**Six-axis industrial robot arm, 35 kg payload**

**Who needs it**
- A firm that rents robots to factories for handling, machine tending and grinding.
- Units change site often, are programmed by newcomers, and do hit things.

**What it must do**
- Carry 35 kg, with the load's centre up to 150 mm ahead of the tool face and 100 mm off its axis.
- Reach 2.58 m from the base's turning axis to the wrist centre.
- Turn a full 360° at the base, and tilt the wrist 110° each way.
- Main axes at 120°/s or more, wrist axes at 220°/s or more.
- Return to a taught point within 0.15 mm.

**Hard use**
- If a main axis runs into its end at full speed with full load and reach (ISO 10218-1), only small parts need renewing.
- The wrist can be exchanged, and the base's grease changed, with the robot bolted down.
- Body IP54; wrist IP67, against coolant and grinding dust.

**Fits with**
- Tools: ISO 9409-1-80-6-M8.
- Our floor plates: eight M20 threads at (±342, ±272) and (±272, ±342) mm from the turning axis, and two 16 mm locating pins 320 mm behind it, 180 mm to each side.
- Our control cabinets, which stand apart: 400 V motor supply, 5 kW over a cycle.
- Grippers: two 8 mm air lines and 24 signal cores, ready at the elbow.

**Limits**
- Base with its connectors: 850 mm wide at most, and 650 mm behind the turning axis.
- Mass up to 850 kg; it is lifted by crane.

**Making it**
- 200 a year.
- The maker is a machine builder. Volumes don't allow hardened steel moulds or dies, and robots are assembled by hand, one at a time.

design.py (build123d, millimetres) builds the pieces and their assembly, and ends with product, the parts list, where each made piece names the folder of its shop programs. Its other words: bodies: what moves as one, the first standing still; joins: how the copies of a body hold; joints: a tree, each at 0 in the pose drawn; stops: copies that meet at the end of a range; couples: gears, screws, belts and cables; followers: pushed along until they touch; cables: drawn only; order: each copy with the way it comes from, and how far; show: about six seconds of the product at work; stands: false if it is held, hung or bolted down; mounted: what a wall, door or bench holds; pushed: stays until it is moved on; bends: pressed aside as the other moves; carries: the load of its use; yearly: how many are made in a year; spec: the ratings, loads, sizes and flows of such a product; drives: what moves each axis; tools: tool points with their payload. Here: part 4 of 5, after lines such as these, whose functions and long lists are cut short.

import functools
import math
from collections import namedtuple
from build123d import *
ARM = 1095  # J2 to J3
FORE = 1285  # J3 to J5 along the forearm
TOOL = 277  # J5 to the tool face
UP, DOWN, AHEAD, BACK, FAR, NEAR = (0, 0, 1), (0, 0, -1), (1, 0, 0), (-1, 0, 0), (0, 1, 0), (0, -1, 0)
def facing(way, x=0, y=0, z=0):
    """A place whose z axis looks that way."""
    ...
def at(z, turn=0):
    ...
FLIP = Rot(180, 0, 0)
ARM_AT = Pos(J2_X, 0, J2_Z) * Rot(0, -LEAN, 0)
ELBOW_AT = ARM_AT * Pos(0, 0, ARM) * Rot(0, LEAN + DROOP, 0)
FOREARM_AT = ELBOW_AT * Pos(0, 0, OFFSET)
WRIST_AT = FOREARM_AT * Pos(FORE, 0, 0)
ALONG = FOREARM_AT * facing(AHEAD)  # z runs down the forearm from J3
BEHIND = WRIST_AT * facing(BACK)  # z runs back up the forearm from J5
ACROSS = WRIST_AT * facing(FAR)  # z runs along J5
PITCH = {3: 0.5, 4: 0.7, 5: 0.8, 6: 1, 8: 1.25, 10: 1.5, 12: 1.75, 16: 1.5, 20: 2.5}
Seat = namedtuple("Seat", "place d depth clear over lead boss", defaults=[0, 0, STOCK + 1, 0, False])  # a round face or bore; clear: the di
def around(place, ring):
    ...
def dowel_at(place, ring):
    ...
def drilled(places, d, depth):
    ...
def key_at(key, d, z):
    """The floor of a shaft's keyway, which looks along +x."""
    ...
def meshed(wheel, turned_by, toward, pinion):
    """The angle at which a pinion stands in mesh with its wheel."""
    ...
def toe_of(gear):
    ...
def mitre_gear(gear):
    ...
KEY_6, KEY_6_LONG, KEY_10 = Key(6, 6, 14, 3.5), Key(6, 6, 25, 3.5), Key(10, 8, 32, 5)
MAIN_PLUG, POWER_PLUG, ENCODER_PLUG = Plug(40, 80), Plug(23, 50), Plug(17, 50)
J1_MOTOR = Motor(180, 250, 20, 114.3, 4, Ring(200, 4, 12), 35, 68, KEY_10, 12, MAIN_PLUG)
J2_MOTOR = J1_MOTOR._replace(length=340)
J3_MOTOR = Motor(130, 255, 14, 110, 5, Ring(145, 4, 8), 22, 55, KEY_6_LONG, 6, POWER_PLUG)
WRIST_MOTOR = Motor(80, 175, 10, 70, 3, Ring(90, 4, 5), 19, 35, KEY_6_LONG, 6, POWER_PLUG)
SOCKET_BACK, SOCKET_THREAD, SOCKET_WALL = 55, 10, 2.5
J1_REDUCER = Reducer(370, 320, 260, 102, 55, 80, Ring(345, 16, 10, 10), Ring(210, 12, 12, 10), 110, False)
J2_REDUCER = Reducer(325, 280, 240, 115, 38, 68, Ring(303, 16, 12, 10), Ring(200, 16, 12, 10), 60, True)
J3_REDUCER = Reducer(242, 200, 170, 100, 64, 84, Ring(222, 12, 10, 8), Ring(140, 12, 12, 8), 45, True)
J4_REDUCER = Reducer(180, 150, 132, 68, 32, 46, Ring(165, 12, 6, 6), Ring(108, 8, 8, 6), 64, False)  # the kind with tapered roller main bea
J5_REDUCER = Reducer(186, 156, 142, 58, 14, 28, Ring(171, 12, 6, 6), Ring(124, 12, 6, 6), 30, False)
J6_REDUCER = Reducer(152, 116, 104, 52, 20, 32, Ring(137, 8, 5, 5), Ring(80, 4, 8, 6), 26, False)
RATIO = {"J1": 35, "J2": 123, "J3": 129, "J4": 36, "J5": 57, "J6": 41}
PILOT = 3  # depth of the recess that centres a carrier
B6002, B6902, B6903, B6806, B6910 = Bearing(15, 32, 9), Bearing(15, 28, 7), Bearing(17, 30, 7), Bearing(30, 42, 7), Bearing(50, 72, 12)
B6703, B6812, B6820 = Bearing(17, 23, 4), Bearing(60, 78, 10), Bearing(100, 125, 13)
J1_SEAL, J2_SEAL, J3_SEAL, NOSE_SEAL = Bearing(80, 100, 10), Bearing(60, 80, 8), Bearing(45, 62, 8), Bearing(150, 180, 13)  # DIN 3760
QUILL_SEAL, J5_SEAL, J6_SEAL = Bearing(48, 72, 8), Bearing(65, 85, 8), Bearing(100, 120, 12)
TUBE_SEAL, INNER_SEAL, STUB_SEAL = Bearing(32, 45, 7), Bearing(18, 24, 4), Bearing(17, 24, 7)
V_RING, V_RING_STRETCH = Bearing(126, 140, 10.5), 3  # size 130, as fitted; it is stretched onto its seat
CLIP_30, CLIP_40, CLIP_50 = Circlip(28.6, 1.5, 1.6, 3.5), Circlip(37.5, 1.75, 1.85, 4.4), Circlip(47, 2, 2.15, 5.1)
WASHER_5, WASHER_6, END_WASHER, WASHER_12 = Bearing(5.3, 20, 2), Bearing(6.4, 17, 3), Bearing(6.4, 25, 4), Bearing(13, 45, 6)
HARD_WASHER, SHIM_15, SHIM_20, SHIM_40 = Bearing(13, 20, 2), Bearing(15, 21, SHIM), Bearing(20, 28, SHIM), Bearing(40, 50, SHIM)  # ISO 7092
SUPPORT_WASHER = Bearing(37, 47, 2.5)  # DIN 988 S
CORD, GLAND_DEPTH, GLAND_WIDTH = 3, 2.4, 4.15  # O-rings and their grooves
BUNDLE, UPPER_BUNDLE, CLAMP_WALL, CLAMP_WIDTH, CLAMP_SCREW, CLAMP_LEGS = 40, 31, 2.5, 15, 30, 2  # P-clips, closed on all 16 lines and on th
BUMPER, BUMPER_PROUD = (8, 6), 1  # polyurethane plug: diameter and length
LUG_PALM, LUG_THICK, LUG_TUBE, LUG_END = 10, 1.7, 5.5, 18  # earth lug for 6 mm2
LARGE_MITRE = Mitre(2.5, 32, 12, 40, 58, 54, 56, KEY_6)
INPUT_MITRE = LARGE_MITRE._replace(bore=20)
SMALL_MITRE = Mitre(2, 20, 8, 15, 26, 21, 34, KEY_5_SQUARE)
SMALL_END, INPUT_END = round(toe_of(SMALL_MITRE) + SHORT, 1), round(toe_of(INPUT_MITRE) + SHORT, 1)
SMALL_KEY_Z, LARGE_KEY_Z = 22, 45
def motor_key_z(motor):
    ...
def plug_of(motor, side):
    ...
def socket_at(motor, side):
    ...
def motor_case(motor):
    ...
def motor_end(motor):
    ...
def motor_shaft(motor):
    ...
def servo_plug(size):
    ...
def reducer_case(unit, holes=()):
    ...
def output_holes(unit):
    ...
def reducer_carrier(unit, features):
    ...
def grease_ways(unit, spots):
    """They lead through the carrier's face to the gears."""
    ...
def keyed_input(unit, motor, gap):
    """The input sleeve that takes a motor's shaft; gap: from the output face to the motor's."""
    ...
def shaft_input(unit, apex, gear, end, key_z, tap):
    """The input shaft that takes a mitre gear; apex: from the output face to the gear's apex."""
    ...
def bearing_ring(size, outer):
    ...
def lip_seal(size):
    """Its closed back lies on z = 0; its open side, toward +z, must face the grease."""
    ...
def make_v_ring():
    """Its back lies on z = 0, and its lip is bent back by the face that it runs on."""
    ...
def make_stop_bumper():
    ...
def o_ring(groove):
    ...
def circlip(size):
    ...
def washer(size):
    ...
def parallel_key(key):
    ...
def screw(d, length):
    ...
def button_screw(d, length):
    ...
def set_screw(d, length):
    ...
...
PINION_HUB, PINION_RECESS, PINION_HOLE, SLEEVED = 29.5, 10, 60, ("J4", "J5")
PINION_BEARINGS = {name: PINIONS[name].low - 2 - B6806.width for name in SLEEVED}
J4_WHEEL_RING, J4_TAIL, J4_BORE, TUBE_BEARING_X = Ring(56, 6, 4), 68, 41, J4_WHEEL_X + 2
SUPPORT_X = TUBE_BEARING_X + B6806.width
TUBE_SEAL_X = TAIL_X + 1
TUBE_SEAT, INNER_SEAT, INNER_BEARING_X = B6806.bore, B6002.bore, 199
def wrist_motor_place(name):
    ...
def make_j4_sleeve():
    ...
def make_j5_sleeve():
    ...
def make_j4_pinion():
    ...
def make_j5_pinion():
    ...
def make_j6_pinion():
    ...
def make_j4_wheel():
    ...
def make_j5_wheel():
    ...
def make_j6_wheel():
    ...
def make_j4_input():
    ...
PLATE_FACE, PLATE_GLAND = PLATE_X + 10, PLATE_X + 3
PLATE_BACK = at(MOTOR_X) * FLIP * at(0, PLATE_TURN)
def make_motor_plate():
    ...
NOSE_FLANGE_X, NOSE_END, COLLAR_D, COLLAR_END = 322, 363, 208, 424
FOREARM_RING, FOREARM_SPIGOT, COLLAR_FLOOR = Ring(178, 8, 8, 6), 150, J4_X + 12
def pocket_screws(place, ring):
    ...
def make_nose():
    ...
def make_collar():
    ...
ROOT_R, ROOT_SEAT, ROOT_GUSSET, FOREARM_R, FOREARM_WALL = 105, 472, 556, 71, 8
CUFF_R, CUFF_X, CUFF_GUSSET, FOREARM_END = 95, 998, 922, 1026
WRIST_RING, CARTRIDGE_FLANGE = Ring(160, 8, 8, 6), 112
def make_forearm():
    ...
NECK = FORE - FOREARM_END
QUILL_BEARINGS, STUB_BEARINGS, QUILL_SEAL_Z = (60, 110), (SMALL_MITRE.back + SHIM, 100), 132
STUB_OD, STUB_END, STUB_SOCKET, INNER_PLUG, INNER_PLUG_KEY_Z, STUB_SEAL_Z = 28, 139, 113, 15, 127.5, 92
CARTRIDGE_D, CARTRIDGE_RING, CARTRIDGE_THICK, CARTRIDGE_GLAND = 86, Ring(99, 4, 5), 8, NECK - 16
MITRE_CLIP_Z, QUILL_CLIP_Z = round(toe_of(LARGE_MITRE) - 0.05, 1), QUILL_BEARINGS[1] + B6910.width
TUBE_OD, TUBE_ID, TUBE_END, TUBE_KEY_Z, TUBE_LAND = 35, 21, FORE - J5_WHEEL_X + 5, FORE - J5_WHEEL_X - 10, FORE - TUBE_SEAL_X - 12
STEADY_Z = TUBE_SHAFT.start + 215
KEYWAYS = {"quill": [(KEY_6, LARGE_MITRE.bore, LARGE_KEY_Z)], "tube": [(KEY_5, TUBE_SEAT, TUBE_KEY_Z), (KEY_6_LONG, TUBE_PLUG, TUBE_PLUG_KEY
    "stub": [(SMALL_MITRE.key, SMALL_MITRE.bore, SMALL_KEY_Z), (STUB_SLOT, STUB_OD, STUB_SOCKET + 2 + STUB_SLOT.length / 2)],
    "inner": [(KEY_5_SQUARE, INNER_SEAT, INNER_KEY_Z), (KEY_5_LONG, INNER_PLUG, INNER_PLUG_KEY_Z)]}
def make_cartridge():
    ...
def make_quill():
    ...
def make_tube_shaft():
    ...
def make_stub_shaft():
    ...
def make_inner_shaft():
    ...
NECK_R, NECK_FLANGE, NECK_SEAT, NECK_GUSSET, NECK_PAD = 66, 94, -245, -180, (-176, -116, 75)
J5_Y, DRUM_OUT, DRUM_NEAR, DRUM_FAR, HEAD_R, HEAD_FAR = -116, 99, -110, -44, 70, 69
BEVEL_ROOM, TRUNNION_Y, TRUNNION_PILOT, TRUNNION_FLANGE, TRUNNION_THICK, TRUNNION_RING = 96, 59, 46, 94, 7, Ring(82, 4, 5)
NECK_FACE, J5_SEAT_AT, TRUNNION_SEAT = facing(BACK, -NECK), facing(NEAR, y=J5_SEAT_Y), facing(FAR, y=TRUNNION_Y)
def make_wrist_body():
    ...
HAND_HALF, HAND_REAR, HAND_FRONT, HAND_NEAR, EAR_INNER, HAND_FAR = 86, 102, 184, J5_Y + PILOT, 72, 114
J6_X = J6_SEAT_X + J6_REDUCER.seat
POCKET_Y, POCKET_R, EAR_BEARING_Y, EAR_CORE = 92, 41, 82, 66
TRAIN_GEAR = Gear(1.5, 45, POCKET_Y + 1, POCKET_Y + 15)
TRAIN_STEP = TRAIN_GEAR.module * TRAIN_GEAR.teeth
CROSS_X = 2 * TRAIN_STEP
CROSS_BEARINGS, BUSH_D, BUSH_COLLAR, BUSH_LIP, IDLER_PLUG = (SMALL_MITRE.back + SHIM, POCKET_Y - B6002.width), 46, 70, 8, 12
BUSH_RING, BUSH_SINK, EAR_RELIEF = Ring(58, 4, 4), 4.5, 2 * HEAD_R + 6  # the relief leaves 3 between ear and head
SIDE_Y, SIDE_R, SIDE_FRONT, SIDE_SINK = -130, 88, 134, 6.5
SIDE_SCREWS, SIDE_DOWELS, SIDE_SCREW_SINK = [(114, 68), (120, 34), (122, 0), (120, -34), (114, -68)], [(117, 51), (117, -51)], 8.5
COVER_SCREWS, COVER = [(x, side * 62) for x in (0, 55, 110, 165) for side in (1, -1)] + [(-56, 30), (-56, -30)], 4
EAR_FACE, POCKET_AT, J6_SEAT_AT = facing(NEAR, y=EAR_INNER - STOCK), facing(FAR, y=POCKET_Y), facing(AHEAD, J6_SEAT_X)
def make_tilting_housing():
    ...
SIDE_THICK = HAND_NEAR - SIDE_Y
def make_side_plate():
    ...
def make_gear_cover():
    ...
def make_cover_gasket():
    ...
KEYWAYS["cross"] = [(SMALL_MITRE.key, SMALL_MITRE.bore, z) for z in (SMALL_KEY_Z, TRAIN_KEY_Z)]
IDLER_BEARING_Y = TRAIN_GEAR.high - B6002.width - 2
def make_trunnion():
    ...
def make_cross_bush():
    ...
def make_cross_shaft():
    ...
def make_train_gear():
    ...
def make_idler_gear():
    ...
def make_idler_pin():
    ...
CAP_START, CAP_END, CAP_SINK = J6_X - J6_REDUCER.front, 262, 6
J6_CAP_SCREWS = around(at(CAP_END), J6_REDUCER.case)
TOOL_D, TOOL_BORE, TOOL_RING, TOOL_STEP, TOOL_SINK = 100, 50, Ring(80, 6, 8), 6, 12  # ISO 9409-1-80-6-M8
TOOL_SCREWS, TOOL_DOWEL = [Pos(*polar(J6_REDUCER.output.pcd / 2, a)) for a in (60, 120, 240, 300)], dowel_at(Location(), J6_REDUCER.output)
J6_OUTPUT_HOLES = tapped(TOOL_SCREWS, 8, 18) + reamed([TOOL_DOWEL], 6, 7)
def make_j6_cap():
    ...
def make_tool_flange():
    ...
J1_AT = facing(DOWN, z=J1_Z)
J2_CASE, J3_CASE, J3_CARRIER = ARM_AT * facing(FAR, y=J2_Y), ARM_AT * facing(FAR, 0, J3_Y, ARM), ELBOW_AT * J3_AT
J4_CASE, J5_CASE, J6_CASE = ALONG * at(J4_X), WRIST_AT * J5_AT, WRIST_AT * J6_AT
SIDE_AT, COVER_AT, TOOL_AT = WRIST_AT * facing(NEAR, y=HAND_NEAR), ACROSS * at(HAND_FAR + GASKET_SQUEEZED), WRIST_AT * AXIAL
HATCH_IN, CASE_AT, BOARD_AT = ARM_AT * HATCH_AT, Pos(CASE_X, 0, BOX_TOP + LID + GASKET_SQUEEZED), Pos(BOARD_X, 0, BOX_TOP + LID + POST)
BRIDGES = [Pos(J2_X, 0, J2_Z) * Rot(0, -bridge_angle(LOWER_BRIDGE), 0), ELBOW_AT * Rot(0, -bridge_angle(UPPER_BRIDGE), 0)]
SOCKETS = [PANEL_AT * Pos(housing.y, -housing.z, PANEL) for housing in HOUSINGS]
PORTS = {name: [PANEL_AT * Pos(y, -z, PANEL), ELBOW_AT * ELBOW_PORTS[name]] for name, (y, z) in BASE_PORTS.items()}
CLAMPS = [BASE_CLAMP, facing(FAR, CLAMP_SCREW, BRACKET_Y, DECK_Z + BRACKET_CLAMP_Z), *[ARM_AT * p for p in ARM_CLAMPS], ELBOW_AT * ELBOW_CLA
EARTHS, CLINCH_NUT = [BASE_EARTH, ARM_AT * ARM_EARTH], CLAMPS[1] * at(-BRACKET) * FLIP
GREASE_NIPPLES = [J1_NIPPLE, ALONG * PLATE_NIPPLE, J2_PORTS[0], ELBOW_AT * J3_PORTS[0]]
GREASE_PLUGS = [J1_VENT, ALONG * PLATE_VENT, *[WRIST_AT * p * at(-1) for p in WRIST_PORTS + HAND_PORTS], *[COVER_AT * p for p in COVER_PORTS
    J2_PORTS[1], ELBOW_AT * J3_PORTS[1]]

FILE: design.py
BOTTOM_AT, TUBE_BUSHES = facing(DOWN, z=FOOT_UNDER - FOAM_SQUEEZED), [at(TUBE_TOP), facing(DOWN, z=DECK_UNDER - TUBE_FLANGE)]

DOGS = [(J2_CASE * J2_DOG_AT, J2_DOG), (J3_CASE * J3_DOG_AT, J3_DOG)]
J2_BUFFERS, J3_BUFFERS = ([place * p for p in buffer_places(dog.buffer, LEDGE)] for place, dog in DOGS)
STOP_BUMPERS = [SLIDER_AT * p * at(BUMPER_PROUD - BUMPER[1]) for p in BUMPERS]
V_RINGS = [place * facing(FAR, 0, bridge.stub_end + STUB_GAP - V_RING.width) for place, bridge in zip(BRIDGES, (LOWER_BRIDGE, UPPER_BRIDGE))]
HARD_WASHERS = [ELBOW_AT * p * at(-J3_SINK) for p in J3_SCREWS]

# each gear stands in mesh with the next
WHEELS = {"J4": J4_WHEEL, "J5": SHAFT_WHEEL, "J6": SHAFT_WHEEL}
MOTORS = {"J1": J1_MOTOR, "J2": J2_MOTOR, "J3": J3_MOTOR, **dict.fromkeys(WHEELS, WRIST_MOTOR)}
STATORS = {"J1": J1_MOTOR_AT * at(0, 180), "J2": J2_MOTOR_AT * at(0, 180), "J3": ELBOW_AT * J3_MOTOR_AT * at(0, 180),
    **{axis: ALONG * wrist_motor_place(axis) * at(-STAND_OFF[axis], 90 * (axis == "J4")) for axis in WHEELS}}
ROTORS = {"J1": J1_MOTOR_AT * at(0, -meshed(CENTRE_GEAR, 0, 90, J1_PINION)), "J2": J2_MOTOR_AT, "J3": ELBOW_AT * J3_MOTOR_AT * at(0, -J3_TURN),
          **{axis: ALONG * wrist_motor_place(axis) * at(-STAND_OFF[axis], meshed(wheel, 0, MOTOR_ANGLE[axis], PINIONS[axis]) - MOTOR_ANGLE[axis]) for axis,
              wheel in WHEELS.items()}}
J5_INPUT, J6_INPUT = WRIST_AT * facing(NEAR) * at(0, 180 / INPUT_MITRE.teeth), WRIST_AT * facing(AHEAD, CROSS_X)
CROSS_SHAFTS = [ACROSS * Pos(x, 0) * at(0, 180 / SMALL_MITRE.teeth) for x in (0, CROSS_X)]
IDLER_AT = ACROSS * Pos(TRAIN_STEP, 0) * at(0, meshed(TRAIN_GEAR, 180 / SMALL_MITRE.teeth, 0, TRAIN_GEAR))
SMALL_MITRES = [BEHIND, *CROSS_SHAFTS, J6_INPUT]
SMALL_BEARINGS = [ALONG * at(INNER_BEARING_X), *[p * at(y) for p in CROSS_SHAFTS for y in CROSS_BEARINGS], IDLER_AT * at(IDLER_BEARING_Y)]

# the washers under the shafts' end screws
J1_WASHER = ROTORS["J1"] * at(J1_PINION_BLANK.outside[-1][1])
END_WASHERS = [*[ROTORS[axis] * at(gear.high - PINION_RECESS) for axis, gear in PINIONS.items()], J5_INPUT * at(toe_of(INPUT_MITRE)) * FLIP]
M6_WASHERS = [ALONG * at(INNER_BEARING_X) * FLIP, IDLER_AT * at(IDLER_BEARING_Y + B6002.width)]
M5_WASHERS = [*[p * at(toe_of(SMALL_MITRE)) * FLIP for p in SMALL_MITRES], *[p * at(TRAIN_GEAR.high) for p in CROSS_SHAFTS]]

# ---------------------------------------------------------------- screws, dowels and keys
Fixing = namedtuple("Fixing", "standard size length body places")  # body: one for all, or one for each place


def cap(size, length, body, places):
    return Fixing("ISO4762", size, length, body, places)


def button(size, length, body, places):
    return Fixing("ISO7380", size, length, body, places)


def pinned(body, place, ring):
    """A diamond pin, pressed into what lies under the place. It sets the angle, and leaves the centre to the spigot."""
    return Fixing("diamond", ring.dowel, 2 * ring.dowel, body, [dowel_at(place, ring) * at(-ring.dowel)])


def keyed(key, body, places):
    return Fixing("DIN6885", key, key.length, body, places)


def case_screws(length, body, place, unit):
    return cap(unit.case.size, length, body, around(place * at(-unit.front), unit.case))


def beside_dog(length, place, dog):
    return cap(dog.unit.case.size, length, "arm", around(place, dog.unit.case)[1:-1])


def through_dog(length, place, dog):
    return cap(dog.unit.case.size, length, "arm", [place * p for p in dog_screws(dog)])


def dog_seat(turned, dog):
    """The holes for a dog's pins in the reducer's flange. They are blind, so that no pin can wander out of its dog."""
    return drilled([turned * p for p in dog_pins(dog)], DOG_PIN + DOG_PIN_PLAY, DOG_PIN_LONG - DOG_PIN_SUNK)


def buffer_screws(length, body, *sets):
    return cap(BUFFER_SCREW, length, body, [p * buffer_screw(buffer, buffer.high) for buffer, places in sets for p in places])


def motor_screws(length, body, axis):
    return cap(MOTORS[axis].ring.size, length, body, around(STATORS[axis] * at(-MOTORS[axis].flange) * FLIP, MOTORS[axis].ring))


def motor_key(axis):
    motor = MOTORS[axis]
    return keyed(motor.key, f"{axis} rotor", [ROTORS[axis] * key_at(motor.key, motor.shaft, motor_key_z(motor))])


def shaft_key(body, place, keyway):
    return keyed(keyway[0], body, [place * key_at(*keyway)])


MITRE_BODIES = ["inner shaft", "first cross shaft", "second cross shaft", "J6 input"]
FIXINGS = {
    "Tube screw": cap(6, 16, "base", around(facing(DOWN, z=DECK_UNDER - TUBE_FLANGE), TUBE_RING)),
    "J1 output screw": cap(12, 45, "base", around(facing(DOWN, z=DECK_UNDER), J1_REDUCER.output)),
    "J1 output dowel": pinned("base", at(J1_Z), J1_REDUCER.output),
    "Lid screw": cap(6, 16, "base", [Pos(x, y, BOX_TOP + LID) for x, y in LID_SCREWS]),
    "Battery box screw": cap(5, 12, "base", [CASE_AT * Pos(x, y, CASE_SEAT) for x, y in CASE_SCREWS]),
    "Board screw": cap(3, 6, "base", [BOARD_AT * Pos(x, y, BOARD[2]) for x, y in BOARD_POSTS]),
    "Panel screw": cap(5, 16, "base", [PANEL_AT * Pos(y, -z, PANEL) for y, z in PANEL_SCREWS]),
    "Socket screw": cap(4, 8, "base", [PANEL_AT * p * at(HOUSING_FLANGE) for p in SOCKET_SCREWS]),
    "Clamp screw": cap(6, 10, ["base", "turret", "arm", "arm", "elbow"], [p * at(CLAMP_LEGS) for p in CLAMPS]),
    "Earth screw": cap(6, 10, ["base", "arm"], [p * at(LUG_THICK) for p in EARTHS]),
    "Grease plug": Fixing("ISO4026", 6, 6, ["turret", "elbow", "forearm", "forearm", "hand", "hand", "hand", "hand", "turret", "elbow"], GREASE_PLUGS),
    "Hole plug": Fixing("ISO4026", 10, 10, ["base"] * len(BASE_HOLD_DOWNS) + ["turret"] * len(DECK_HOLD_DOWNS + TURRET_HOLD_DOWNS),
        BASE_HOLD_DOWNS + DECK_HOLD_DOWNS + TURRET_HOLD_DOWNS),
    "Elbow hole plug": Fixing("ISO4026", 8, 10, "elbow", [ELBOW_AT * p for p in ELBOW_HOLD_DOWNS]),
    "Bottom screw": button(BOTTOM_RING.size, 12, "base", around(BOTTOM_AT * at(BOTTOM_THICK), BOTTOM_RING)),
    "Keeper screw": cap(6, 20, "base", [KEEPER_AT * p * at(KEEPER_THICK) for p in KEEPER_SCREWS]),
    "J1 buffer screw": buffer_screws(35, "base", (J1_BUFFER, J1_BUFFERS)),
    "J1 case screw": case_screws(40, "turret", J1_AT, J1_REDUCER),
    "J1 case dowel": pinned("turret", J1_SEAT_AT, J1_REDUCER.case),
    "Centre gear screw": cap(6, 25, "J1 input", around(at(GEAR_LOW + CENTRE_GEAR.high - CENTRE_SINK), CENTRE_RING)),
    "J1 motor screw": motor_screws(40, "turret", "J1"),
    "J1 pinion screw": cap(12, 30, "J1 rotor", [J1_WASHER * at(WASHER_12.width)]),
    "Bracket screw": cap(6, 16, "turret", [Pos(x, y, DECK_Z + BRACKET) for x, y in BRACKET_SCREWS]),
    "J2 output screw": cap(12, 55, "turret", around(J2_INNER * at(-J2_SINK), J2_REDUCER.output)),
    "J2 output dowel": pinned("turret", J2_FACE, J2_REDUCER.output),
    "J2 motor screw": motor_screws(40, "turret", "J2"),
    "Lower bridge screw": cap(8, 30, "turret", [p * at(LOWER_BRIDGE.collar_y + SHOULDER_NEAR - CHEEK) * FLIP
        for p in collar_screws(LOWER_COLLAR, LOWER_BRIDGE)]),
    "Lower bridge dowel": pinned("turret", collar_clock(LOWER_COLLAR, LOWER_BRIDGE) * FLIP, LOWER_BRIDGE.ring),
    "Hood screw": button(5, 12, "turret", hood_screws(FOAM_SQUEEZED + HOOD_WALL)),
    "J2 case screw": beside_dog(50, *DOGS[0]),
    "J2 stop screw": through_dog(90, *DOGS[0]),
    "J2 case dowel": pinned("arm", ARM_AT * J2_HUB_AT, J2_REDUCER.case),
    "J3 case screw": beside_dog(35, *DOGS[1]),
    "J3 stop screw": through_dog(80, *DOGS[1]),
    "Stop pin": Fixing("ISO8734", DOG_PIN, DOG_PIN_LONG, "arm", [place * p * at(DOG_PIN_SUNK) * FLIP for place, dog in DOGS for p in dog_pins(dog)]),
    "Buffer screw": buffer_screws(40, "arm", (J2_BUFFER, J2_BUFFERS), (J3_BUFFER, J3_BUFFERS)),
    "J3 case dowel": pinned("arm", ARM_AT * J3_HUB_AT, J3_REDUCER.case),
    "Ring screw": cap(6, 16, "arm", [p for mouth in MOUTHS for p in around(ARM_AT * mouth * at(-ARM_WALL) * FLIP, MOUTH_RING)]),
    "Hatch screw": cap(6, 12, "arm", [HATCH_IN * Pos(x, y, HATCH_THICK) for x, y in HATCH_SCREWS]),
    "J3 output screw": cap(12, 45, "elbow", [p * at(HARD_WASHER.width) for p in HARD_WASHERS]),
    "J3 output dowel": pinned("elbow", ELBOW_AT * J3_FACE, J3_REDUCER.output),
    "J3 motor screw": motor_screws(30, "elbow", "J3"),
    "Upper bridge screw": cap(6, 40, "elbow", [ELBOW_AT * p * at(-COLLAR_PAD) * FLIP for p in collar_screws(UPPER_COLLAR, UPPER_BRIDGE)]),
    "Upper bridge dowel": pinned("elbow", ELBOW_AT * collar_clock(UPPER_COLLAR, UPPER_BRIDGE) * FLIP, UPPER_BRIDGE.ring),
    "J4 case screw": case_screws(25, "elbow", J4_CASE, J4_REDUCER),
    "J4 case dowel": pinned("elbow", ALONG * at(J4_SEAT_X), J4_REDUCER.case),
    "Nose screw": cap(6, 35, "elbow", around(ALONG * at(NOSE_FLANGE_X), NOSE_RING)),
    "Motor plate screw": cap(6, 35, "elbow", around(ALONG * PLATE_BACK, PLATE_RING)),
    "Motor plate dowel": pinned("elbow", ELBOW_AT * PLATE_SEAT, PLATE_RING),
    **{f"{axis} motor screw": motor_screws(30 if axis in SLEEVED else 20, "elbow", axis) for axis in WHEELS},
    **{f"{axis} pinion screw": cap(6, length, f"{axis} rotor", [p * at(END_WASHER.width)]) for axis, length, p in zip(WHEELS, (75, 55, 20), END_WASHERS)},
    "Elbow cover screw": button(5, 12, "elbow", [ELBOW_AT * p for p in cap_screws(FOAM_SQUEEZED + CAP_WALL)]),
    "Elbow lid screw": button(5, 10, "elbow", around(ELBOW_AT * WINDOW_AT * at(WINDOW_LID), WINDOW_RING)),
    "Rating plate screw": button(4, 8, "elbow", [ELBOW_AT * BADGE_AT * Pos(x, y, BADGE[2]) for x, y in BADGE_SCREWS]),
    "J4 wheel screw": cap(4, 20, "J4 input", around(ALONG * at(J4_WHEEL_X) * FLIP, J4_WHEEL_RING)),
    "Collar screw": cap(8, 25, "forearm", around(ALONG * at(COLLAR_FLOOR), J4_REDUCER.output)),
    "Collar dowel": pinned("forearm", J4_CASE, J4_REDUCER.output),
    "Forearm screw": cap(8, 65, "forearm", pocket_screws(ALONG * at(ROOT_SEAT), FOREARM_RING)),
    "Forearm dowel": pinned("forearm", ALONG * at(COLLAR_END), FOREARM_RING),
    "Wrist screw": cap(8, 30, "forearm", pocket_screws(TOOL_AT * at(NECK_SEAT), WRIST_RING)),
    "Wrist dowel": pinned("forearm", ALONG * at(FOREARM_END), WRIST_RING),
    "Cartridge screw": cap(5, 16, "forearm", around(BEHIND * at(NECK + CARTRIDGE_THICK), CARTRIDGE_RING)),
    "Trunnion screw": cap(5, 16, "forearm", around(ACROSS * at(TRUNNION_Y + TRUNNION_THICK), TRUNNION_RING)),
    "J5 case screw": case_screws(25, "forearm", J5_CASE, J5_REDUCER),
    "J5 case dowel": pinned("forearm", WRIST_AT * J5_SEAT_AT, J5_REDUCER.case),
    "J5 mitre screw": cap(6, 16, "J5 input", [END_WASHERS[3] * at(END_WASHER.width)]),
    "Bearing screw": cap(6, 12, ["inner shaft", "hand"], [p * at(WASHER_6.width) for p in M6_WASHERS]),
    "Gear screw": cap(5, 12, MITRE_BODIES + MITRE_BODIES[1:3], [p * at(WASHER_5.width) for p in M5_WASHERS]),
    "J5 output screw": cap(6, 20, "hand", around(SIDE_AT * at(SIDE_THICK - SIDE_SINK), J5_REDUCER.output)),
    "J5 output dowel": pinned("hand", J5_CASE, J5_REDUCER.output),
    "Side screw": cap(8, 25, "hand", [SIDE_AT * Pos(x, y, SIDE_THICK - SIDE_SCREW_SINK) for x, y in SIDE_SCREWS]),
    "Side dowel": Fixing("ISO2338", 6, 12, "hand", [SIDE_AT * Pos(SIDE_DOWELS[0]) * at(-6)]),
    "Side diamond pin": Fixing("diamond", 6, 12, "hand", [SIDE_AT * Pos(SIDE_DOWELS[1]) * at(-6, 90)]),
    "Gear cover screw": cap(5, 16, "hand", [COVER_AT * Pos(x, y, COVER) for x, y in COVER_SCREWS]),
    "Bush screw": cap(4, 12, "hand", around(ACROSS * Pos(CROSS_X, 0, POCKET_Y - BUSH_SINK), BUSH_RING)),
    "J6 cap screw": cap(5, 50, "hand", [TOOL_AT * p * at(-CAP_SINK) for p in J6_CAP_SCREWS]),
    "J6 case dowel": pinned("hand", WRIST_AT * J6_SEAT_AT, J6_REDUCER.case),
    "Flange dowel": pinned("flange", J6_CASE, J6_REDUCER.output),
    "Flange screw": cap(8, 30, "flange", [TOOL_AT * at(TOOL - TOOL_SINK) * p for p in TOOL_SCREWS]),
    **{f"{axis} motor key": motor_key(axis) for axis in MOTORS},
    "Quill key": shaft_key("tube shaft", BEHIND, KEYWAYS["quill"][0]),
    "J5 wheel key": shaft_key("tube shaft", BEHIND, KEYWAYS["tube"][0]),
    "J6 wheel key": shaft_key("inner shaft", BEHIND, KEYWAYS["inner"][0]),
    "Tube plug key": shaft_key("tube shaft", BEHIND, KEYWAYS["tube"][1]),
    "Inner plug key": shaft_key("inner shaft", BEHIND, KEYWAYS["inner"][1]),
    "J5 mitre key": shaft_key("J5 input", J5_INPUT, (KEY_6, INPUT_MITRE.bore, LARGE_KEY_Z)),
    "Gear key": keyed(SMALL_MITRE.key, MITRE_BODIES + MITRE_BODIES[1:3], [p * key_at(*KEYWAYS["cross"][0]) for p in SMALL_MITRES] + [p * key_at(*KEYWAYS["cross"][1])
        for p in CROSS_SHAFTS]),
}


def fitted(name):
    fixing = FIXINGS[name]
    shape = parallel_key(fixing.size) if fixing.standard == "DIN6885" else {"ISO4762": screw, "ISO7380": button_screw, "ISO4026": set_screw,
        "ISO2338": dowel, "ISO8734": hardened_pin, "diamond": diamond_pin}[fixing.standard](fixing.size, fixing.length)
    return [place * shape for place in fixing.places]


# ---------------------------------------------------------------- the harness
# A lane: diameter, finish, and its place in the whole bundle and in the one that leaves the turret
LANES = {"J1 power": (13, "orange", (0.5, 13.4)), "J2 power": (15, "orange", (-12, -3.3)), "J3 power": (11, "orange", (-0.1, 1.6), (-6, -8)),
         "J4 power": (9, "orange", (0.2, -8.3), (1, 10.9)), "J5 power": (9, "orange", (8, -13.2), (-7.2, 8.2)), "J6 power": (9, "orange", (15.4, -0.5), (10.9, -0.4)),
         "J1 encoder": (7, "green", (14.7, 7.4)), "J2 encoder": (7, "green", (0.8, -16.4)), "J3 encoder": (7, "green", (14.2, -8.3), (-3.2, 0.3)),
         "J4 encoder": (7, "green", (-14.8, 7.1), (8.4, 8.4)), "J5 encoder": (7, "green", (10.3, 12.7), (1.8, -11.8)), "J6 encoder": (7, "green", (7.9, 5.6), (9, -7.8)),
         "user": (9, "grey", (-6.7, -13.9), (-10.9, 0.3)), "air 1": (8, "blue", (7.7, -3.6), (2.5, -4.5)), "air 2": (8, "blue", (-9.8, 12.5), (3.5, 3.1)),
         "earth": (5, "yellow", (-7.4, 6.6), (0, 19))}
BEND = 70  # radius of the bundle's bends
ARM_LANE_LOW, ARM_LANE_HIGH = ARM_FACE_LOW + BEND + 5, ARM_FACE_HIGH + BEND


def xyz(vector):
    return [round(v, 6) for v in vector]


def way_of(place, way=UP):
    return (place * Pos(way)).position - place.position


def stop(body, place, point, way):
    return body, (place * Pos(point)).position, way_of(place, way).normalized()


def through_clamp(body, place, way, bundle):
    return [stop(body, place, (-CLAMP_SCREW, way * y, bundle_up(bundle)), (0, way, 0)) for y in (-CLAMP_WIDTH, CLAMP_WIDTH)]


def through_bridge(body, place, bridge):
    """From the mouth of the arm to the collar."""
    span, turn_y = bridge_span(bridge), bridge.link + BEND
    return [stop(body, place, (0, turn_y, 0), NEAR), stop(body, place, (BEND, bridge.link, 0), AHEAD), stop(body, place, (span - BEND, bridge.link, 0), AHEAD),
        stop(body, place, (span, turn_y, 0), FAR), stop(body, place, (span, bridge.collar_y, 0), FAR)]


def turned_round(stops):
    return [(body, point, -way) for body, point, way in stops[::-1]]


WORLD = Location()
# A slack loop in the base and a high clamp in the turret leave 1.3 m of harness free, which J1 twists by 135 degrees a metre
SLACK_LOOP = [((-255, 0), AHEAD), ((-150, -90), (0.45, -0.9, 0)), ((0, -185), AHEAD), ((165, -90), FAR), ((BEND, 0), BACK)]
TO_TURRET = [*through_clamp("base", CLAMPS[0], 1, BUNDLE), *[stop("base", at(DECK_UNDER - BEND), point, way) for point, way in SLACK_LOOP],
    stop("base", WORLD, (0, 0, DECK_UNDER), UP), *through_clamp("turret", CLAMPS[1], -1, BUNDLE)]
TO_ARM = [stop("turret", WORLD, (-55, -55, 715), (-0.7, -0.7, 0)), stop("turret", WORLD, (-112, -160, 650), (-0.2, -0.7, -0.7)),
          *turned_round(through_bridge("turret", BRIDGES[0], LOWER_BRIDGE)), stop("arm", ARM_AT, (0, ARM_LANE_LOW - BEND, 0), FAR),
          stop("arm", ARM_AT, (0, ARM_LANE_LOW, BEND), UP), stop("arm", ARM_AT, (0, ARM_LANE_LOW, 170), UP)]
TO_ELBOW = [*TO_ARM, *through_clamp("arm", CLAMPS[2], -1, UPPER_BUNDLE), *through_clamp("arm", CLAMPS[3], -1, UPPER_BUNDLE),
            stop("arm", ARM_AT, (0, ARM_LANE_HIGH, 720), UP), stop("arm", ARM_AT, (0, ARM_LANE_HIGH, ARM - BEND), UP),
            stop("arm", ARM_AT, (0, ARM_FACE_HIGH, ARM), NEAR),
            *through_bridge("elbow", BRIDGES[1], UPPER_BRIDGE), *through_clamp("elbow", CLAMPS[4], -1, UPPER_BUNDLE)]


def lane(name, stops):
    """One cable's stops along the bundle, which never twists as drawn."""
    across, before, out = Vector(FAR), Vector(AHEAD), []
    for k, (body, point, way) in enumerate(stops):
        if before.cross(way).length > 1e-6:
            across = across.rotate(Axis((0, 0, 0), before.cross(way)), before.get_angle(way))
        x, y = LANES[name][2 + (k > len(TO_TURRET))]
        out.append((body, point + across * x + way.cross(across) * y, way))
        before = way
    return out


def cable(d, colour, stops):
    return {"d": d, "finish": f"{colour} rubber", "through": [[body, xyz(point), xyz(way)] for body, point, way in stops]}


def u_turn(last, goal):
    """The crown of the bow in which a cable turns back."""
    (body, point, way), (_, end, _) = last, goal
    side = end - point - way * (end - point).dot(way)
    return body, point + side / 2 + way * min(side.length / 2, BEND), side.normalized()


def motor_cable(axis, kind):
    name, side = f"{axis} {kind}", 1 if kind == "power" else -1
    plug = STATORS[axis] * socket_at(MOTORS[axis], side) * at(plug_of(MOTORS[axis], side).length)
    body, k = "turret" if axis in ("J1", "J2") else "elbow", list(MOTORS).index(axis)
    start = stop("base", SOCKETS[side < 0], (16 * k - 38, 6, -HOUSING_INSIDE) if side > 0 else (9 * k - 22, 6, -HOUSING_INSIDE), DOWN)
    loop = {"J2": [stop(body, WORLD, (-35, 95, plug.position.Z + 20), FAR), stop(body, WORLD, (20, 180, plug.position.Z), AHEAD)],
        "J3": [stop(body, plug, (45, 75, 60), (-0.3, -0.9, 0.3))]}
    run, entry = lane(name, TO_TURRET + (TO_ELBOW if body == "elbow" else [])), stop(body, plug, (0, 0, 20), DOWN)
    return cable(*LANES[name][:2], [start, *run, *loop.get(axis, [u_turn(run[-1], entry)]), entry, stop(body, plug, (0, 0, 0), DOWN)])


def service_line(name):
    first, last = (p * at(-BULKHEAD_INSIDE) for p in PORTS[name])
    return cable(*LANES[name][:2], [stop("base", first, (0, 0, 0), DOWN), *lane(name, TO_TURRET + TO_ELBOW), stop("elbow", ELBOW_AT, (-140, 0, 215), FAR),
        stop("elbow", last, (0, 0, -200), UP), stop("elbow", last, (0, 0, 0), UP)])


def earth_wire(k):
    """From a PE screw of the power socket to the base, or along the bundle to the lower arm."""
    run = lane("earth", TO_TURRET + TO_ARM) if k else []
    return cable(*LANES["earth"][:2], [stop("base", SOCKETS[0], (50 - 100 * k, 0, -HOUSING_INSIDE), DOWN), *run,
        stop(("base", "arm")[k], EARTHS[k], (LUG_END, 0, LUG_TUBE / 2), BACK)])


def board_cable(k):
    (x, y), lane_y = BOARD_SOCKETS[k], GROMMET_BORE * (k - 0.5) / 2
    return cable(6, "grey", [stop("base", BOARD_AT, (x, y, BOARD[2] + 9), UP),
        stop("base", WORLD, ((GROMMET_X + BOARD_X + x) / 2, (y + lane_y) / 2, BOX_TOP + 60), (-1, (lane_y - y) / 50, 0)),
                             stop("base", WORLD, (GROMMET_X, lane_y, BOX_TOP + 25), DOWN), stop("base", WORLD, (GROMMET_X, lane_y, BOX_TOP - 5), DOWN),
                             stop("base", SOCKETS[k], (-20, -9, -HOUSING_INSIDE), UP)])


if __name__ == "__main__":
    wrist_motor, wrist_rotor = motor_case(WRIST_MOTOR), motor_shaft(WRIST_MOTOR)
    main_plug, power_plug, encoder_plug = (servo_plug(size) for size in (MAIN_PLUG, POWER_PLUG, ENCODER_PLUG))

    small_mitre, large_clamp, small_clamp = mitre_gear(SMALL_MITRE), cable_clamp(BUNDLE), cable_clamp(UPPER_BUNDLE)
    tube_bush, stop_bumper, v_ring = make_tube_bush(), make_stop_bumper(), make_v_ring()
    j1_buffer, j2_buffer, j3_buffer = make_j1_buffer(), make_j2_buffer(), make_j3_buffer()
    board_post, earth_lug, user_socket, air_port, grease_nipple = make_board_post(), make_earth_lug(), bulkhead(12), bulkhead(8), make_grease_nipple()
    bridge_ring, cross_shaft, train_gear = make_bridge_ring(), make_cross_shaft(), make_train_gear()
    assembly = Compound(children=[
        make_base(),  # Base-1
        at(DECK_UNDER) * make_cable_tube(),  # Cable tube-1
        *[p * tube_bush for p in TUBE_BUSHES],  # Tube bush
        facing(DOWN, z=FOOT_UNDER) * make_bottom_gasket(),  # Bottom gasket-1
        BOTTOM_AT * make_bottom_cover(),  # Bottom cover-1
        SLIDER_AT * make_j1_stop_slider(),  # J1 stop slider-1
        *[p * stop_bumper for p in STOP_BUMPERS],  # Stop bumper
        KEEPER_AT * make_slider_keeper(),  # Slider keeper-1
        *[p * j1_buffer for p in J1_BUFFERS],  # J1 buffer
        OUTLET_AT * at(-1) * set_screw(OUTLET_THREAD, OUTLET_PLUG),  # Outlet plug-1
        at(BOX_TOP) * make_box_lid(),  # Box lid-1
        CASE_AT * at(-GASKET_SQUEEZED) * make_box_gasket(),  # Box gasket-1
        CASE_AT * make_battery_box(),  # Battery box-1
        CASE_AT * CASE_OPENING.place * at(-CASE_WALL) * make_button_plug(),  # Button plug-1
        BOARD_AT * make_service_board(),  # Service board-1
        *[BOARD_AT * Pos(x, y, -POST) * board_post for x, y in BOARD_POSTS],  # Board post
        Pos(GROMMET_X, 0, BOX_TOP) * make_grommet(),  # Grommet-1
        facing(BACK, BOX_REAR) * make_connector_gasket(),  # Connector gasket-1
        PANEL_AT * make_connector_plate(),  # Connector plate-1
        SOCKETS[0] * main_socket(HOUSINGS[0]),  # Power socket-1
        SOCKETS[1] * main_socket(HOUSINGS[1]),  # Signal socket-1
        *[p * user_socket for p in PORTS["user"]],  # User socket
        *[p * air_port for p in PORTS["air 1"] + PORTS["air 2"]],  # Air port
        *[p * large_clamp for p in CLAMPS[:2]],  # Cable clamp
        *[p * small_clamp for p in CLAMPS[2:]],  # Small cable clamp
        *[p * earth_lug for p in EARTHS],  # Earth lug
        CLINCH_NUT * make_clinch_nut(),  # Clinch nut-1
        *[p * grease_nipple for p in GREASE_NIPPLES],  # Grease nipple
        J1_AT * reducer_carrier(J1_REDUCER, output_holes(J1_REDUCER) + grease_ways(J1_REDUCER, [J1_OUTLET])),  # J1 reducer carrier-1
        J1_AT * reducer_case(J1_REDUCER),  # J1 reducer case-1
        J1_AT * make_j1_input(),  # J1 reducer input-1
        at(GEAR_LOW) * make_centre_gear(),  # Centre gear-1
        at(J1_BEARING_Z) * bearing_ring(B6820, False),  # Centre bearing inner ring-1
        at(J1_BEARING_Z) * bearing_ring(B6820, True),  # Centre bearing outer ring-1
        at(J1_SEAL_Z + J1_SEAL.width) * FLIP * lip_seal(J1_SEAL),  # J1 seal-1
        make_turret(),  # Turret-1
        HOOD_AT * make_shoulder_hood(),  # Shoulder hood-1
        HOOD_AT * make_hood_seal(),  # Hood seal-1
        Pos(0, BRACKET_Y, DECK_Z) * make_clamp_bracket(),  # Clamp bracket-1
        STATORS["J1"] * motor_case(J1_MOTOR),  # J1 motor-1
        ROTORS["J1"] * motor_shaft(J1_MOTOR),  # J1 rotor-1
        ROTORS["J1"] * make_j1_pinion(),  # J1 pinion-1
        J1_WASHER * washer(WASHER_12),  # Pinion washer-1
        STATORS["J2"] * motor_case(J2_MOTOR),  # J2 motor-1
        ROTORS["J2"] * motor_shaft(J2_MOTOR),  # J2 rotor-1
        J2_AT * at(SEAL_STOP + J2_SEAL.width) * FLIP * lip_seal(J2_SEAL),  # J2 seal-1
        J2_AT * make_j2_seal_holder(),  # J2 seal holder-1
        J2_AT * reducer_carrier(J2_REDUCER, output_holes(J2_REDUCER) + grease_ways(J2_REDUCER, J2_GREASE)),  # J2 reducer carrier-1
        J2_CASE * reducer_case(J2_REDUCER, dog_seat(J2_DOG_AT, J2_DOG)),  # J2 reducer case-1
        J2_AT * keyed_input(J2_REDUCER, J2_MOTOR, J2_MOTOR_Y - J2_Y),  # J2 reducer input-1
        BRIDGES[0] * make_lower_bridge(),  # Lower bridge-1
        ARM_AT * make_lower_arm(),  # Lower arm-1
        *[ARM_AT * mouth * bridge_ring for mouth in MOUTHS],  # Bridge ring
        *[p * v_ring for p in V_RINGS],  # V-ring
        DOGS[0][0] * make_j2_stop_dog(),  # J2 stop dog-1
        DOGS[1][0] * make_j3_stop_dog(),  # J3 stop dog-1
        *[p * j2_buffer for p in J2_BUFFERS],  # J2 buffer
        *[p * j3_buffer for p in J3_BUFFERS],  # J3 buffer
        HATCH_IN * make_arm_hatch(),  # Arm hatch-1
        J3_CASE * reducer_case(J3_REDUCER, dog_seat(J3_DOG_AT, J3_DOG)),  # J3 reducer case-1
        J3_CARRIER * reducer_carrier(J3_REDUCER, output_holes(J3_REDUCER) + grease_ways(J3_REDUCER, J3_GREASE)),  # J3 reducer carrier-1
        J3_CARRIER * keyed_input(J3_REDUCER, J3_MOTOR, J3_MOTOR_Y - J3_Y),  # J3 reducer input-1
        J3_CARRIER * at(SEAL_STOP + J3_SEAL.width) * FLIP * lip_seal(J3_SEAL),  # J3 seal-1
        J3_CARRIER * make_j3_seal_holder(),  # J3 seal holder-1
        *[p * washer(HARD_WASHER) for p in HARD_WASHERS],  # Hard washer
        STATORS["J3"] * motor_case(J3_MOTOR),  # J3 motor-1
        ROTORS["J3"] * motor_shaft(J3_MOTOR),  # J3 rotor-1
        ELBOW_AT * make_elbow_housing(),  # Elbow housing-1
        ELBOW_AT * CAP_AT * make_elbow_cover(),  # Elbow cover-1
        ELBOW_AT * CAP_AT * make_cover_seal(),  # Cover seal-1
        ELBOW_AT * WINDOW_AT * make_elbow_lid(),  # Elbow lid-1
        ELBOW_AT * BADGE_AT * make_rating_plate(),  # Rating plate-1
        BRIDGES[1] * make_upper_bridge(),  # Upper bridge-1
        ALONG * make_motor_plate(),  # Motor plate-1
        ALONG * at(PLATE_GLAND + GLAND_WIDTH / 2) * o_ring(PLATE_SPIGOT - 2 * GLAND_DEPTH),  # Plate O-ring-1
        *[STATORS[axis] * wrist_motor for axis in WHEELS],  # Wrist motor
        *[ROTORS[axis] * wrist_rotor for axis in WHEELS],  # Wrist rotor
        *[STATORS[axis] * socket_at(motor, 1) * main_plug for axis, motor in MOTORS.items() if motor.plug == MAIN_PLUG],  # Main power plug
        *[STATORS[axis] * socket_at(motor, 1) * power_plug for axis, motor in MOTORS.items() if motor.plug == POWER_PLUG],  # Power plug
        *[STATORS[axis] * socket_at(motor, -1) * encoder_plug for axis, motor in MOTORS.items()],  # Encoder plug
        ROTORS["J4"] * make_j4_pinion(),  # J4 pinion-1
        ROTORS["J5"] * make_j5_pinion(),  # J5 pinion-1
        ROTORS["J6"] * make_j6_pinion(),  # J6 pinion-1
        STATORS["J4"] * make_j4_sleeve(),  # J4 sleeve-1
        STATORS["J5"] * make_j5_sleeve(),  # J5 sleeve-1
        *[STATORS[axis] * at(z) * bearing_ring(B6806, False) for axis, z in PINION_BEARINGS.items()],  # Pinion bearing inner ring
        *[STATORS[axis] * at(z) * bearing_ring(B6806, True) for axis, z in PINION_BEARINGS.items()],  # Pinion bearing outer ring
        ALONG * at(J4_WHEEL_X) * make_j4_wheel(),  # J4 wheel-1
        ALONG * at(J5_WHEEL_X) * make_j5_wheel(),  # J5 wheel-1
        ALONG * at(J6_WHEEL_X) * make_j6_wheel(),  # J6 wheel-1
        ALONG * at(TUBE_BEARING_X) * bearing_ring(B6806, False),  # Tube bearing inner ring-1
        ALONG * at(TUBE_BEARING_X) * bearing_ring(B6806, True),  # Tube bearing outer ring-1
        ALONG * at(SUPPORT_X) * washer(SUPPORT_WASHER),  # Support washer-1
        BEHIND * at(FORE - J5_WHEEL_X) * circlip(CLIP_30),  # Wheel circlip-1
        ALONG * at(TUBE_SEAL_X + TUBE_SEAL.width) * FLIP * lip_seal(TUBE_SEAL),  # Tube seal-1
        BEHIND * at(TUBE_END - INNER_SEAL.width) * lip_seal(INNER_SEAL),  # Inner seal-1
        J4_CASE * reducer_case(J4_REDUCER),  # J4 reducer case-1
        J4_CASE * reducer_carrier(J4_REDUCER, output_holes(J4_REDUCER)),  # J4 reducer carrier-1
        J4_CASE * make_j4_input(),  # J4 reducer input-1
        ALONG * make_nose(),  # Nose-1
        ALONG * at(NOSE_END) * FLIP * lip_seal(NOSE_SEAL),  # Nose seal-1
        ALONG * make_collar(),  # Collar-1
        FOREARM_AT * make_forearm(),  # Forearm-1
        BEHIND * make_tube_shaft(),  # Tube shaft-1
        BEHIND * make_inner_shaft(),  # Inner shaft-1
        BEHIND * at(STEADY_Z) * bearing_ring(B6703, False),  # Steady bearing inner ring-1
        BEHIND * at(STEADY_Z) * bearing_ring(B6703, True),  # Steady bearing outer ring-1
        BEHIND * make_stub_shaft(),  # Stub shaft-1
        BEHIND * make_quill(),  # Quill-1
        BEHIND * make_cartridge(),  # Cartridge-1
        BEHIND * at(CARTRIDGE_GLAND + GLAND_WIDTH / 2) * o_ring(CARTRIDGE_D - 2 * GLAND_DEPTH),  # Cartridge O-ring-1
        *[BEHIND * at(z) * bearing_ring(B6910, False) for z in QUILL_BEARINGS],  # Quill bearing inner ring
        *[BEHIND * at(z) * bearing_ring(B6910, True) for z in QUILL_BEARINGS],  # Quill bearing outer ring
        BEHIND * at(STUB_BEARINGS[0]) * bearing_ring(B6902, False),  # Stub bearing inner ring-1
        BEHIND * at(STUB_BEARINGS[0]) * bearing_ring(B6902, True),  # Stub bearing outer ring-1
        BEHIND * at(STUB_BEARINGS[1]) * bearing_ring(B6903, False),  # Socket bearing inner ring-1
        BEHIND * at(STUB_BEARINGS[1]) * bearing_ring(B6903, True),  # Socket bearing outer ring-1
        BEHIND * at(STUB_SEAL_Z + STUB_SEAL.width) * FLIP * lip_seal(STUB_SEAL),  # Stub seal-1
        BEHIND * at(QUILL_CLIP_Z) * circlip(CLIP_50),  # Quill circlip-1
        BEHIND * at(MITRE_CLIP_Z) * FLIP * circlip(CLIP_40),  # Mitre circlip-1
        BEHIND * at(QUILL_SEAL_Z + QUILL_SEAL.width) * FLIP * lip_seal(QUILL_SEAL),  # Quill seal-1
        BEHIND * mitre_gear(LARGE_MITRE),  # Quill mitre gear-1
        J5_INPUT * mitre_gear(INPUT_MITRE),  # J5 mitre gear-1
        *[p * small_mitre for p in SMALL_MITRES],  # Small mitre gear
        BEHIND * at(LARGE_MITRE.back) * washer(SHIM_40),  # Quill shim-1
        J5_INPUT * at(INPUT_MITRE.back) * washer(SHIM_20),  # J5 shim-1
        *[p * at(SMALL_MITRE.back) * washer(SHIM_15) for p in SMALL_MITRES],  # Small shim
        WRIST_AT * make_wrist_body(),  # Wrist body-1
        J5_CASE * reducer_case(J5_REDUCER),  # J5 reducer case-1
        J5_CASE * reducer_carrier(J5_REDUCER, output_holes(J5_REDUCER)),  # J5 reducer carrier-1
        J5_INPUT * at(-J5_Y) * shaft_input(J5_REDUCER, -J5_Y, INPUT_MITRE, INPUT_END, LARGE_KEY_Z, 6),  # J5 reducer input-1
        ACROSS * make_trunnion(),  # Trunnion-1
        ACROSS * at(EAR_BEARING_Y) * bearing_ring(B6812, False),  # Ear bearing inner ring-1
        ACROSS * at(EAR_BEARING_Y) * bearing_ring(B6812, True),  # Ear bearing outer ring-1
        ACROSS * at(EAR_INNER) * lip_seal(J5_SEAL),  # J5 seal-1
        WRIST_AT * make_tilting_housing(),  # Tilting housing-1
        SIDE_AT * make_side_plate(),  # Side plate-1
        ACROSS * at(HAND_FAR) * make_cover_gasket(),  # Cover gasket-1
        COVER_AT * make_gear_cover(),  # Gear cover-1
        ACROSS * Pos(CROSS_X, 0) * make_cross_bush(),  # Cross bush-1
        *[p * cross_shaft for p in CROSS_SHAFTS],  # Cross shaft
        *[p * train_gear for p in CROSS_SHAFTS],  # Train gear
        IDLER_AT * make_idler_pin(),  # Idler pin-1
        IDLER_AT * make_idler_gear(),  # Idler gear-1
        *[p * bearing_ring(B6002, False) for p in SMALL_BEARINGS],  # Small bearing inner ring
        *[p * bearing_ring(B6002, True) for p in SMALL_BEARINGS],  # Small bearing outer ring
        J6_CASE * reducer_case(J6_REDUCER),  # J6 reducer case-1
        J6_CASE * reducer_carrier(J6_REDUCER, [Seat(WORLD, TOOL_BORE, PILOT + 1), *J6_OUTPUT_HOLES]),  # J6 reducer carrier-1
        J6_CASE * shaft_input(J6_REDUCER, J6_X - CROSS_X, SMALL_MITRE, SMALL_END, SMALL_KEY_Z, 5),  # J6 reducer input-1
        TOOL_AT * make_j6_cap(),  # J6 cap-1
        TOOL_AT * at(CAP_END) * FLIP * lip_seal(J6_SEAL),  # J6 seal-1
        TOOL_AT * make_tool_flange(),  # Tool flange-1
        *[p * washer(END_WASHER) for p in END_WASHERS],  # End washer
        *[p * washer(WASHER_6) for p in M6_WASHERS],  # Bearing washer
        *[p * washer(WASHER_5) for p in M5_WASHERS],  # Gear washer
        *fitted("Tube screw"),  # Tube screw
        *fitted("J1 output screw"),  # J1 output screw
        *fitted("J1 output dowel"),  # J1 output dowel
        *fitted("Lid screw"),  # Lid screw
        *fitted("Battery box screw"),  # Battery box screw
        *fitted("Board screw"),  # Board screw
        *fitted("Panel screw"),  # Panel screw
        *fitted("Socket screw"),  # Socket screw
        *fitted("Clamp screw"),  # Clamp screw
        *fitted("Earth screw"),  # Earth screw
        *fitted("Grease plug"),  # Grease plug
        *fitted("Hole plug"),  # Hole plug
        *fitted("Elbow hole plug"),  # Elbow hole plug
        *fitted("Bottom screw"),  # Bottom screw
        *fitted("Keeper screw"),  # Keeper screw
        *fitted("J1 buffer screw"),  # J1 buffer screw
        *fitted("J1 case screw"),  # J1 case screw
        *fitted("J1 case dowel"),  # J1 case dowel
        *fitted("Centre gear screw"),  # Centre gear screw
        *fitted("J1 motor screw"),  # J1 motor screw
        *fitted("J1 pinion screw"),  # J1 pinion screw
        *fitted("Bracket screw"),  # Bracket screw
        *fitted("J2 output screw"),  # J2 output screw
        *fitted("J2 output dowel"),  # J2 output dowel
        *fitted("J2 motor screw"),  # J2 motor screw
        *fitted("Lower bridge screw"),  # Lower bridge screw
        *fitted("Lower bridge dowel"),  # Lower bridge dowel
        *fitted("Hood screw"),  # Hood screw
        *fitted("J2 case screw"),  # J2 case screw
        *fitted("J2 stop screw"),  # J2 stop screw
        *fitted("J2 case dowel"),  # J2 case dowel
        *fitted("J3 case screw"),  # J3 case screw
        *fitted("J3 stop screw"),  # J3 stop screw
        *fitted("Stop pin"),  # Stop pin
        *fitted("Buffer screw"),  # Buffer screw
        *fitted("J3 case dowel"),  # J3 case dowel
        *fitted("Ring screw"),  # Ring screw
        *fitted("Hatch screw"),  # Hatch screw
        *fitted("J3 output screw"),  # J3 output screw
        *fitted("J3 output dowel"),  # J3 output dowel
        *fitted("J3 motor screw"),  # J3 motor screw
        *fitted("Upper bridge screw"),  # Upper bridge screw
        *fitted("Upper bridge dowel"),  # Upper bridge dowel
        *fitted("J4 case screw"),  # J4 case screw
        *fitted("J4 case dowel"),  # J4 case dowel
        *fitted("Nose screw"),  # Nose screw
        *fitted("Motor plate screw"),  # Motor plate screw
        *fitted("Motor plate dowel"),  # Motor plate dowel
        *fitted("J4 motor screw"),  # J4 motor screw
        *fitted("J5 motor screw"),  # J5 motor screw
        *fitted("J6 motor screw"),  # J6 motor screw
        *fitted("J4 pinion screw"),  # J4 pinion screw
        *fitted("J5 pinion screw"),  # J5 pinion screw
        *fitted("J6 pinion screw"),  # J6 pinion screw
        *fitted("Elbow cover screw"),  # Elbow cover screw
        *fitted("Elbow lid screw"),  # Elbow lid screw
        *fitted("Rating plate screw"),  # Rating plate screw
        *fitted("J4 wheel screw"),  # J4 wheel screw
        *fitted("Collar screw"),  # Collar screw
        *fitted("Collar dowel"),  # Collar dowel
        *fitted("Forearm screw"),  # Forearm screw
        *fitted("Forearm dowel"),  # Forearm dowel
        *fitted("Wrist screw"),  # Wrist screw
        *fitted("Wrist dowel"),  # Wrist dowel
        *fitted("Cartridge screw"),  # Cartridge screw
        *fitted("Trunnion screw"),  # Trunnion screw
        *fitted("J5 case screw"),  # J5 case screw
        *fitted("J5 case dowel"),  # J5 case dowel
        *fitted("J5 mitre screw"),  # J5 mitre screw
        *fitted("Bearing screw"),  # Bearing screw
        *fitted("Gear screw"),  # Gear screw
        *fitted("J5 output screw"),  # J5 output screw
        *fitted("J5 output dowel"),  # J5 output dowel
        *fitted("Side screw"),  # Side screw
        *fitted("Side dowel"),  # Side dowel
        *fitted("Side diamond pin"),  # Side diamond pin
        *fitted("Gear cover screw"),  # Gear cover screw
        *fitted("Bush screw"),  # Bush screw
        *fitted("J6 cap screw"),  # J6 cap screw
        *fitted("J6 case dowel"),  # J6 case dowel
        *fitted("Flange dowel"),  # Flange dowel
        *fitted("Flange screw"),  # Flange screw
        *fitted("J1 motor key"),  # J1 motor key
        *fitted("J2 motor key"),  # J2 motor key
        *fitted("J3 motor key"),  # J3 motor key
        *fitted("J4 motor key"),  # J4 motor key
        *fitted("J5 motor key"),  # J5 motor key
        *fitted("J6 motor key"),  # J6 motor key
        *fitted("Quill key"),  # Quill key
        *fitted("J5 wheel key"),  # J5 wheel key
        *fitted("J6 wheel key"),  # J6 wheel key
        *fitted("Tube plug key"),  # Tube plug key
        *fitted("Inner plug key"),  # Inner plug key
        *fitted("J5 mitre key"),  # J5 mitre key
        *fitted("Gear key"),  # Gear key
    ])


# ---------------------------------------------------------------- the product
RED, BLACK = "#d8101e paint", "black paint"
IRON, DUCTILE, CAST_ALUMINIUM, ALUMINIUM, SHEET = "cast iron", "ductile iron", "aluminium A356", "aluminium 6061-T6", "mild steel S235"
GEAR_STEEL, SHAFT_STEEL, STEEL, PLATE_STEEL, RUBBER = "case-hardening steel 16MnCr5", "alloy steel 42CrMo4", "steel C45", "structural steel S355", "rubber NBR"
SOFT_ALUMINIUM, HALF_HARD_ALUMINIUM = "aluminium 1050-H14", "aluminium 3003-H14"
SHAFTING = "hardened shaft steel"  # sold with a hard, ground skin, which is the track of the inner shaft's seal
# The foundry delivers the aluminium castings heat-treated to T6, and the 42CrMo4 is bought quenched and tempered; neither is a step of the shop
MADE = [(IRON, BLACK, ["Base"]), (DUCTILE, RED, ["Turret", "Lower arm"]), (CAST_ALUMINIUM, RED, ["Elbow housing", "Forearm"]),
        (CAST_ALUMINIUM, BLACK, ["Battery box", "Lower bridge", "Upper bridge", "Wrist body", "Tilting housing"]),
        ("ABS", RED, ["Shoulder hood", "Elbow cover"]),
        (ALUMINIUM, RED, ["Nose", "Arm hatch", "Elbow lid"]), (ALUMINIUM, BLACK, ["Box lid", "Side plate", "Gear cover", "J6 cap"]),
        (ALUMINIUM, "black anodised", ["Collar", "Bridge ring"]),
        (ALUMINIUM, "aluminium", ["Motor plate", "Cartridge", "Rating plate", "Bottom cover", "J2 seal holder", "J3 seal holder", "J4 sleeve", "J5 sleeve"]),
        (SHEET, BLACK, ["Connector plate"]), (SHEET, "zinc steel", ["Clamp bracket", "J1 buffer"]), (PLATE_STEEL, "zinc steel", ["Slider keeper"]),
        (RUBBER, "black rubber", ["Connector gasket", "Box gasket", "Cover gasket"]), ("foam", "black rubber", ["Bottom gasket"]), ("FR4", "green plastic", ["Service board"]),
        (GEAR_STEEL, "steel", ["Centre gear", "J1 pinion", "J4 pinion", "J5 pinion", "J6 pinion", "J4 wheel", "J5 wheel", "J6 wheel", "Train gear",
            "Idler gear"]),
        (SHAFT_STEEL, "steel", ["Quill", "Tube shaft", "Stub shaft"]), (SHAFTING, "steel", ["Inner shaft"]), (SHAFT_STEEL, "steel", ["Cross shaft", "Trunnion"]),
        (SHAFT_STEEL, "nickel", ["Tool flange"]), (SHAFT_STEEL, "blackened steel", ["J1 stop slider", "J2 stop dog", "J3 stop dog"]),
        (STEEL, "steel", ["Cable tube", "Cross bush", "Idler pin"]), (SOFT_ALUMINIUM, "aluminium", ["J2 buffer"]), (HALF_HARD_ALUMINIUM, "aluminium", ["J3 buffer"])]


def thread(place, d, pitch, depth, male=False):
    return {"male": male, "d": d, "pitch": pitch, "from": xyz(place.position), "to": xyz((place * at(-depth)).position)}


def threads(holes):
    return [thread(hole.place, hole.d, PITCH[hole.d], hole.depth) for hole in holes if hole.kind == "tap"]


def bought(name, finish="steel", material="steel", **more):
    return {"bought": name, "finish": finish, "material": material, **{word: value for word, value in more.items() if value}}


def motor_pieces(case, rotor, motor, rating, grams):
    name = f"AC servo motor {motor.frame} frame, 400 V {rating}, with shaft seal, 24 V brake, thermistor and 17-bit absolute encoder"
    sockets = [thread(socket_at(motor, side) * at(SOCKET_THREAD), plug_of(motor, side).thread, 1, SOCKET_THREAD, True) for side in (1, -1)]
    return {case: bought(name, BLACK, grams=0.75 * grams, threads=sockets), rotor: bought(name, grams=0.25 * grams, threads=threads(motor_end(motor)))}


def reducer_pieces(axis, unit, torque, grams, input_holes=(), carrier_holes=(), bearings="main bearings"):
    name = f"cycloidal reducer {unit.flange} x {unit.length}, {RATIO[axis]}:1, {torque} N m, sealed, with {bearings}"
    return {f"{axis} reducer case": bought(name, "blackened steel", grams=0.31 * grams), f"{axis} reducer carrier": bought(name, grams=0.64 * grams,
        threads=threads(carrier_holes or output_holes(unit))), f"{axis} reducer input": bought(name, grams=0.05 * grams, threads=threads(input_holes))}


def plug_piece(size, name, grams):
    return bought(f"M{size.thread} {name}", "nickel", "brass", grams=grams, threads=[thread(at(SOCKET_THREAD), size.thread, 1, SOCKET_THREAD)])


def bearing_pieces(use, name):
    return {f"{use} bearing {ring} ring": bought(name) for ring in ("inner", "outer")}


def seal_piece(size):
    compound = "fkm" if size in (J2_SEAL, J3_SEAL, QUILL_SEAL, TUBE_SEAL, INNER_SEAL, STUB_SEAL) else "nbr"  # FKM on the fast shafts
    return bought(f"rotary shaft seal {size.bore} x {size.outside} x {size.width}, type A, {compound}", "black rubber", "rubber")


def clip_piece(d, size):
    return bought(f"shaft circlip DIN 471 {d} x {size.thickness}, groove {size.groove} x {size.slot}", "blackened steel", "spring steel", flexible=True)


def mitre_piece(gear):
    return bought(f"mitre gear module {gear.module}, {gear.teeth} teeth, bore {gear.bore} with keyway, hardened steel")


def fixing_piece(fixing):
    if fixing.standard == "DIN6885":
        return bought(f"parallel key DIN6885 {fixing.size.form} {fixing.size.width} x {fixing.size.height} x {fixing.length}, steel C45")
    if fixing.standard == "diamond":
        return bought(f"diamond dowel pin {fixing.size} x {fixing.length}, steel, hardened and ground, shank p6, head f7")
    if fixing.standard == "ISO8734":
        return bought(f"hardened dowel pin {fixing.size} m6 x {fixing.length}, ISO 8734")
    return {"bought": f"{fixing.standard} {'M' * (fixing.standard != 'ISO2338')}{fixing.size}x{fixing.length}",
        "finish": "steel" if fixing.standard == "ISO2338" else "blackened steel"}


def copies(*names):
    """'Nut' is the only one or all of them, 'Nut 2 3' the second and third."""
    out = []
    for name in names:
        numbers = [word for word in name.split() if word.isdigit()]
        piece = " ".join(word for word in name.split() if not word.isdigit())
        out += [f"{piece}-{k}" for k in numbers or range(1, len(FIXINGS[piece].places) + 1 if piece in FIXINGS else 2)]
    return out


def rings(use, number=1):
    return [f"{use} bearing inner ring {number}", f"{use} bearing outer ring {number}"]


def reducer(axis):
    return [f"{axis} reducer {part}" for part in ("case", "carrier", "input")]


ALL_HARD_WASHERS = "Hard washer " + " ".join(str(k + 1) for k in range(len(HARD_WASHERS)))
BODIES = {
    "base": ["Base"],
    "J1 stop": ["J1 stop slider", "Stop bumper 1 2"],
    "turret": ["Turret", "Shoulder hood", "Hood seal", "Clamp bracket", "Lower bridge", "V-ring 1", "J1 reducer case", "J2 reducer carrier", "J1 motor", "J2 motor",
        "J1 seal", "J2 seal", "J2 seal holder", "Centre bearing outer ring", "Cable clamp 2", "Clinch nut", "Grease nipple 1 3", "Main power plug 1 2", "Encoder plug 1 2"],
    "arm": ["Lower arm", "Bridge ring 1 2", "Arm hatch", "J2 reducer case", "J3 reducer case", "J2 stop dog", "J3 stop dog", "J2 buffer 1 2", "J3 buffer 1 2", "Small cable clamp 1 2",
        "Earth lug 2"],
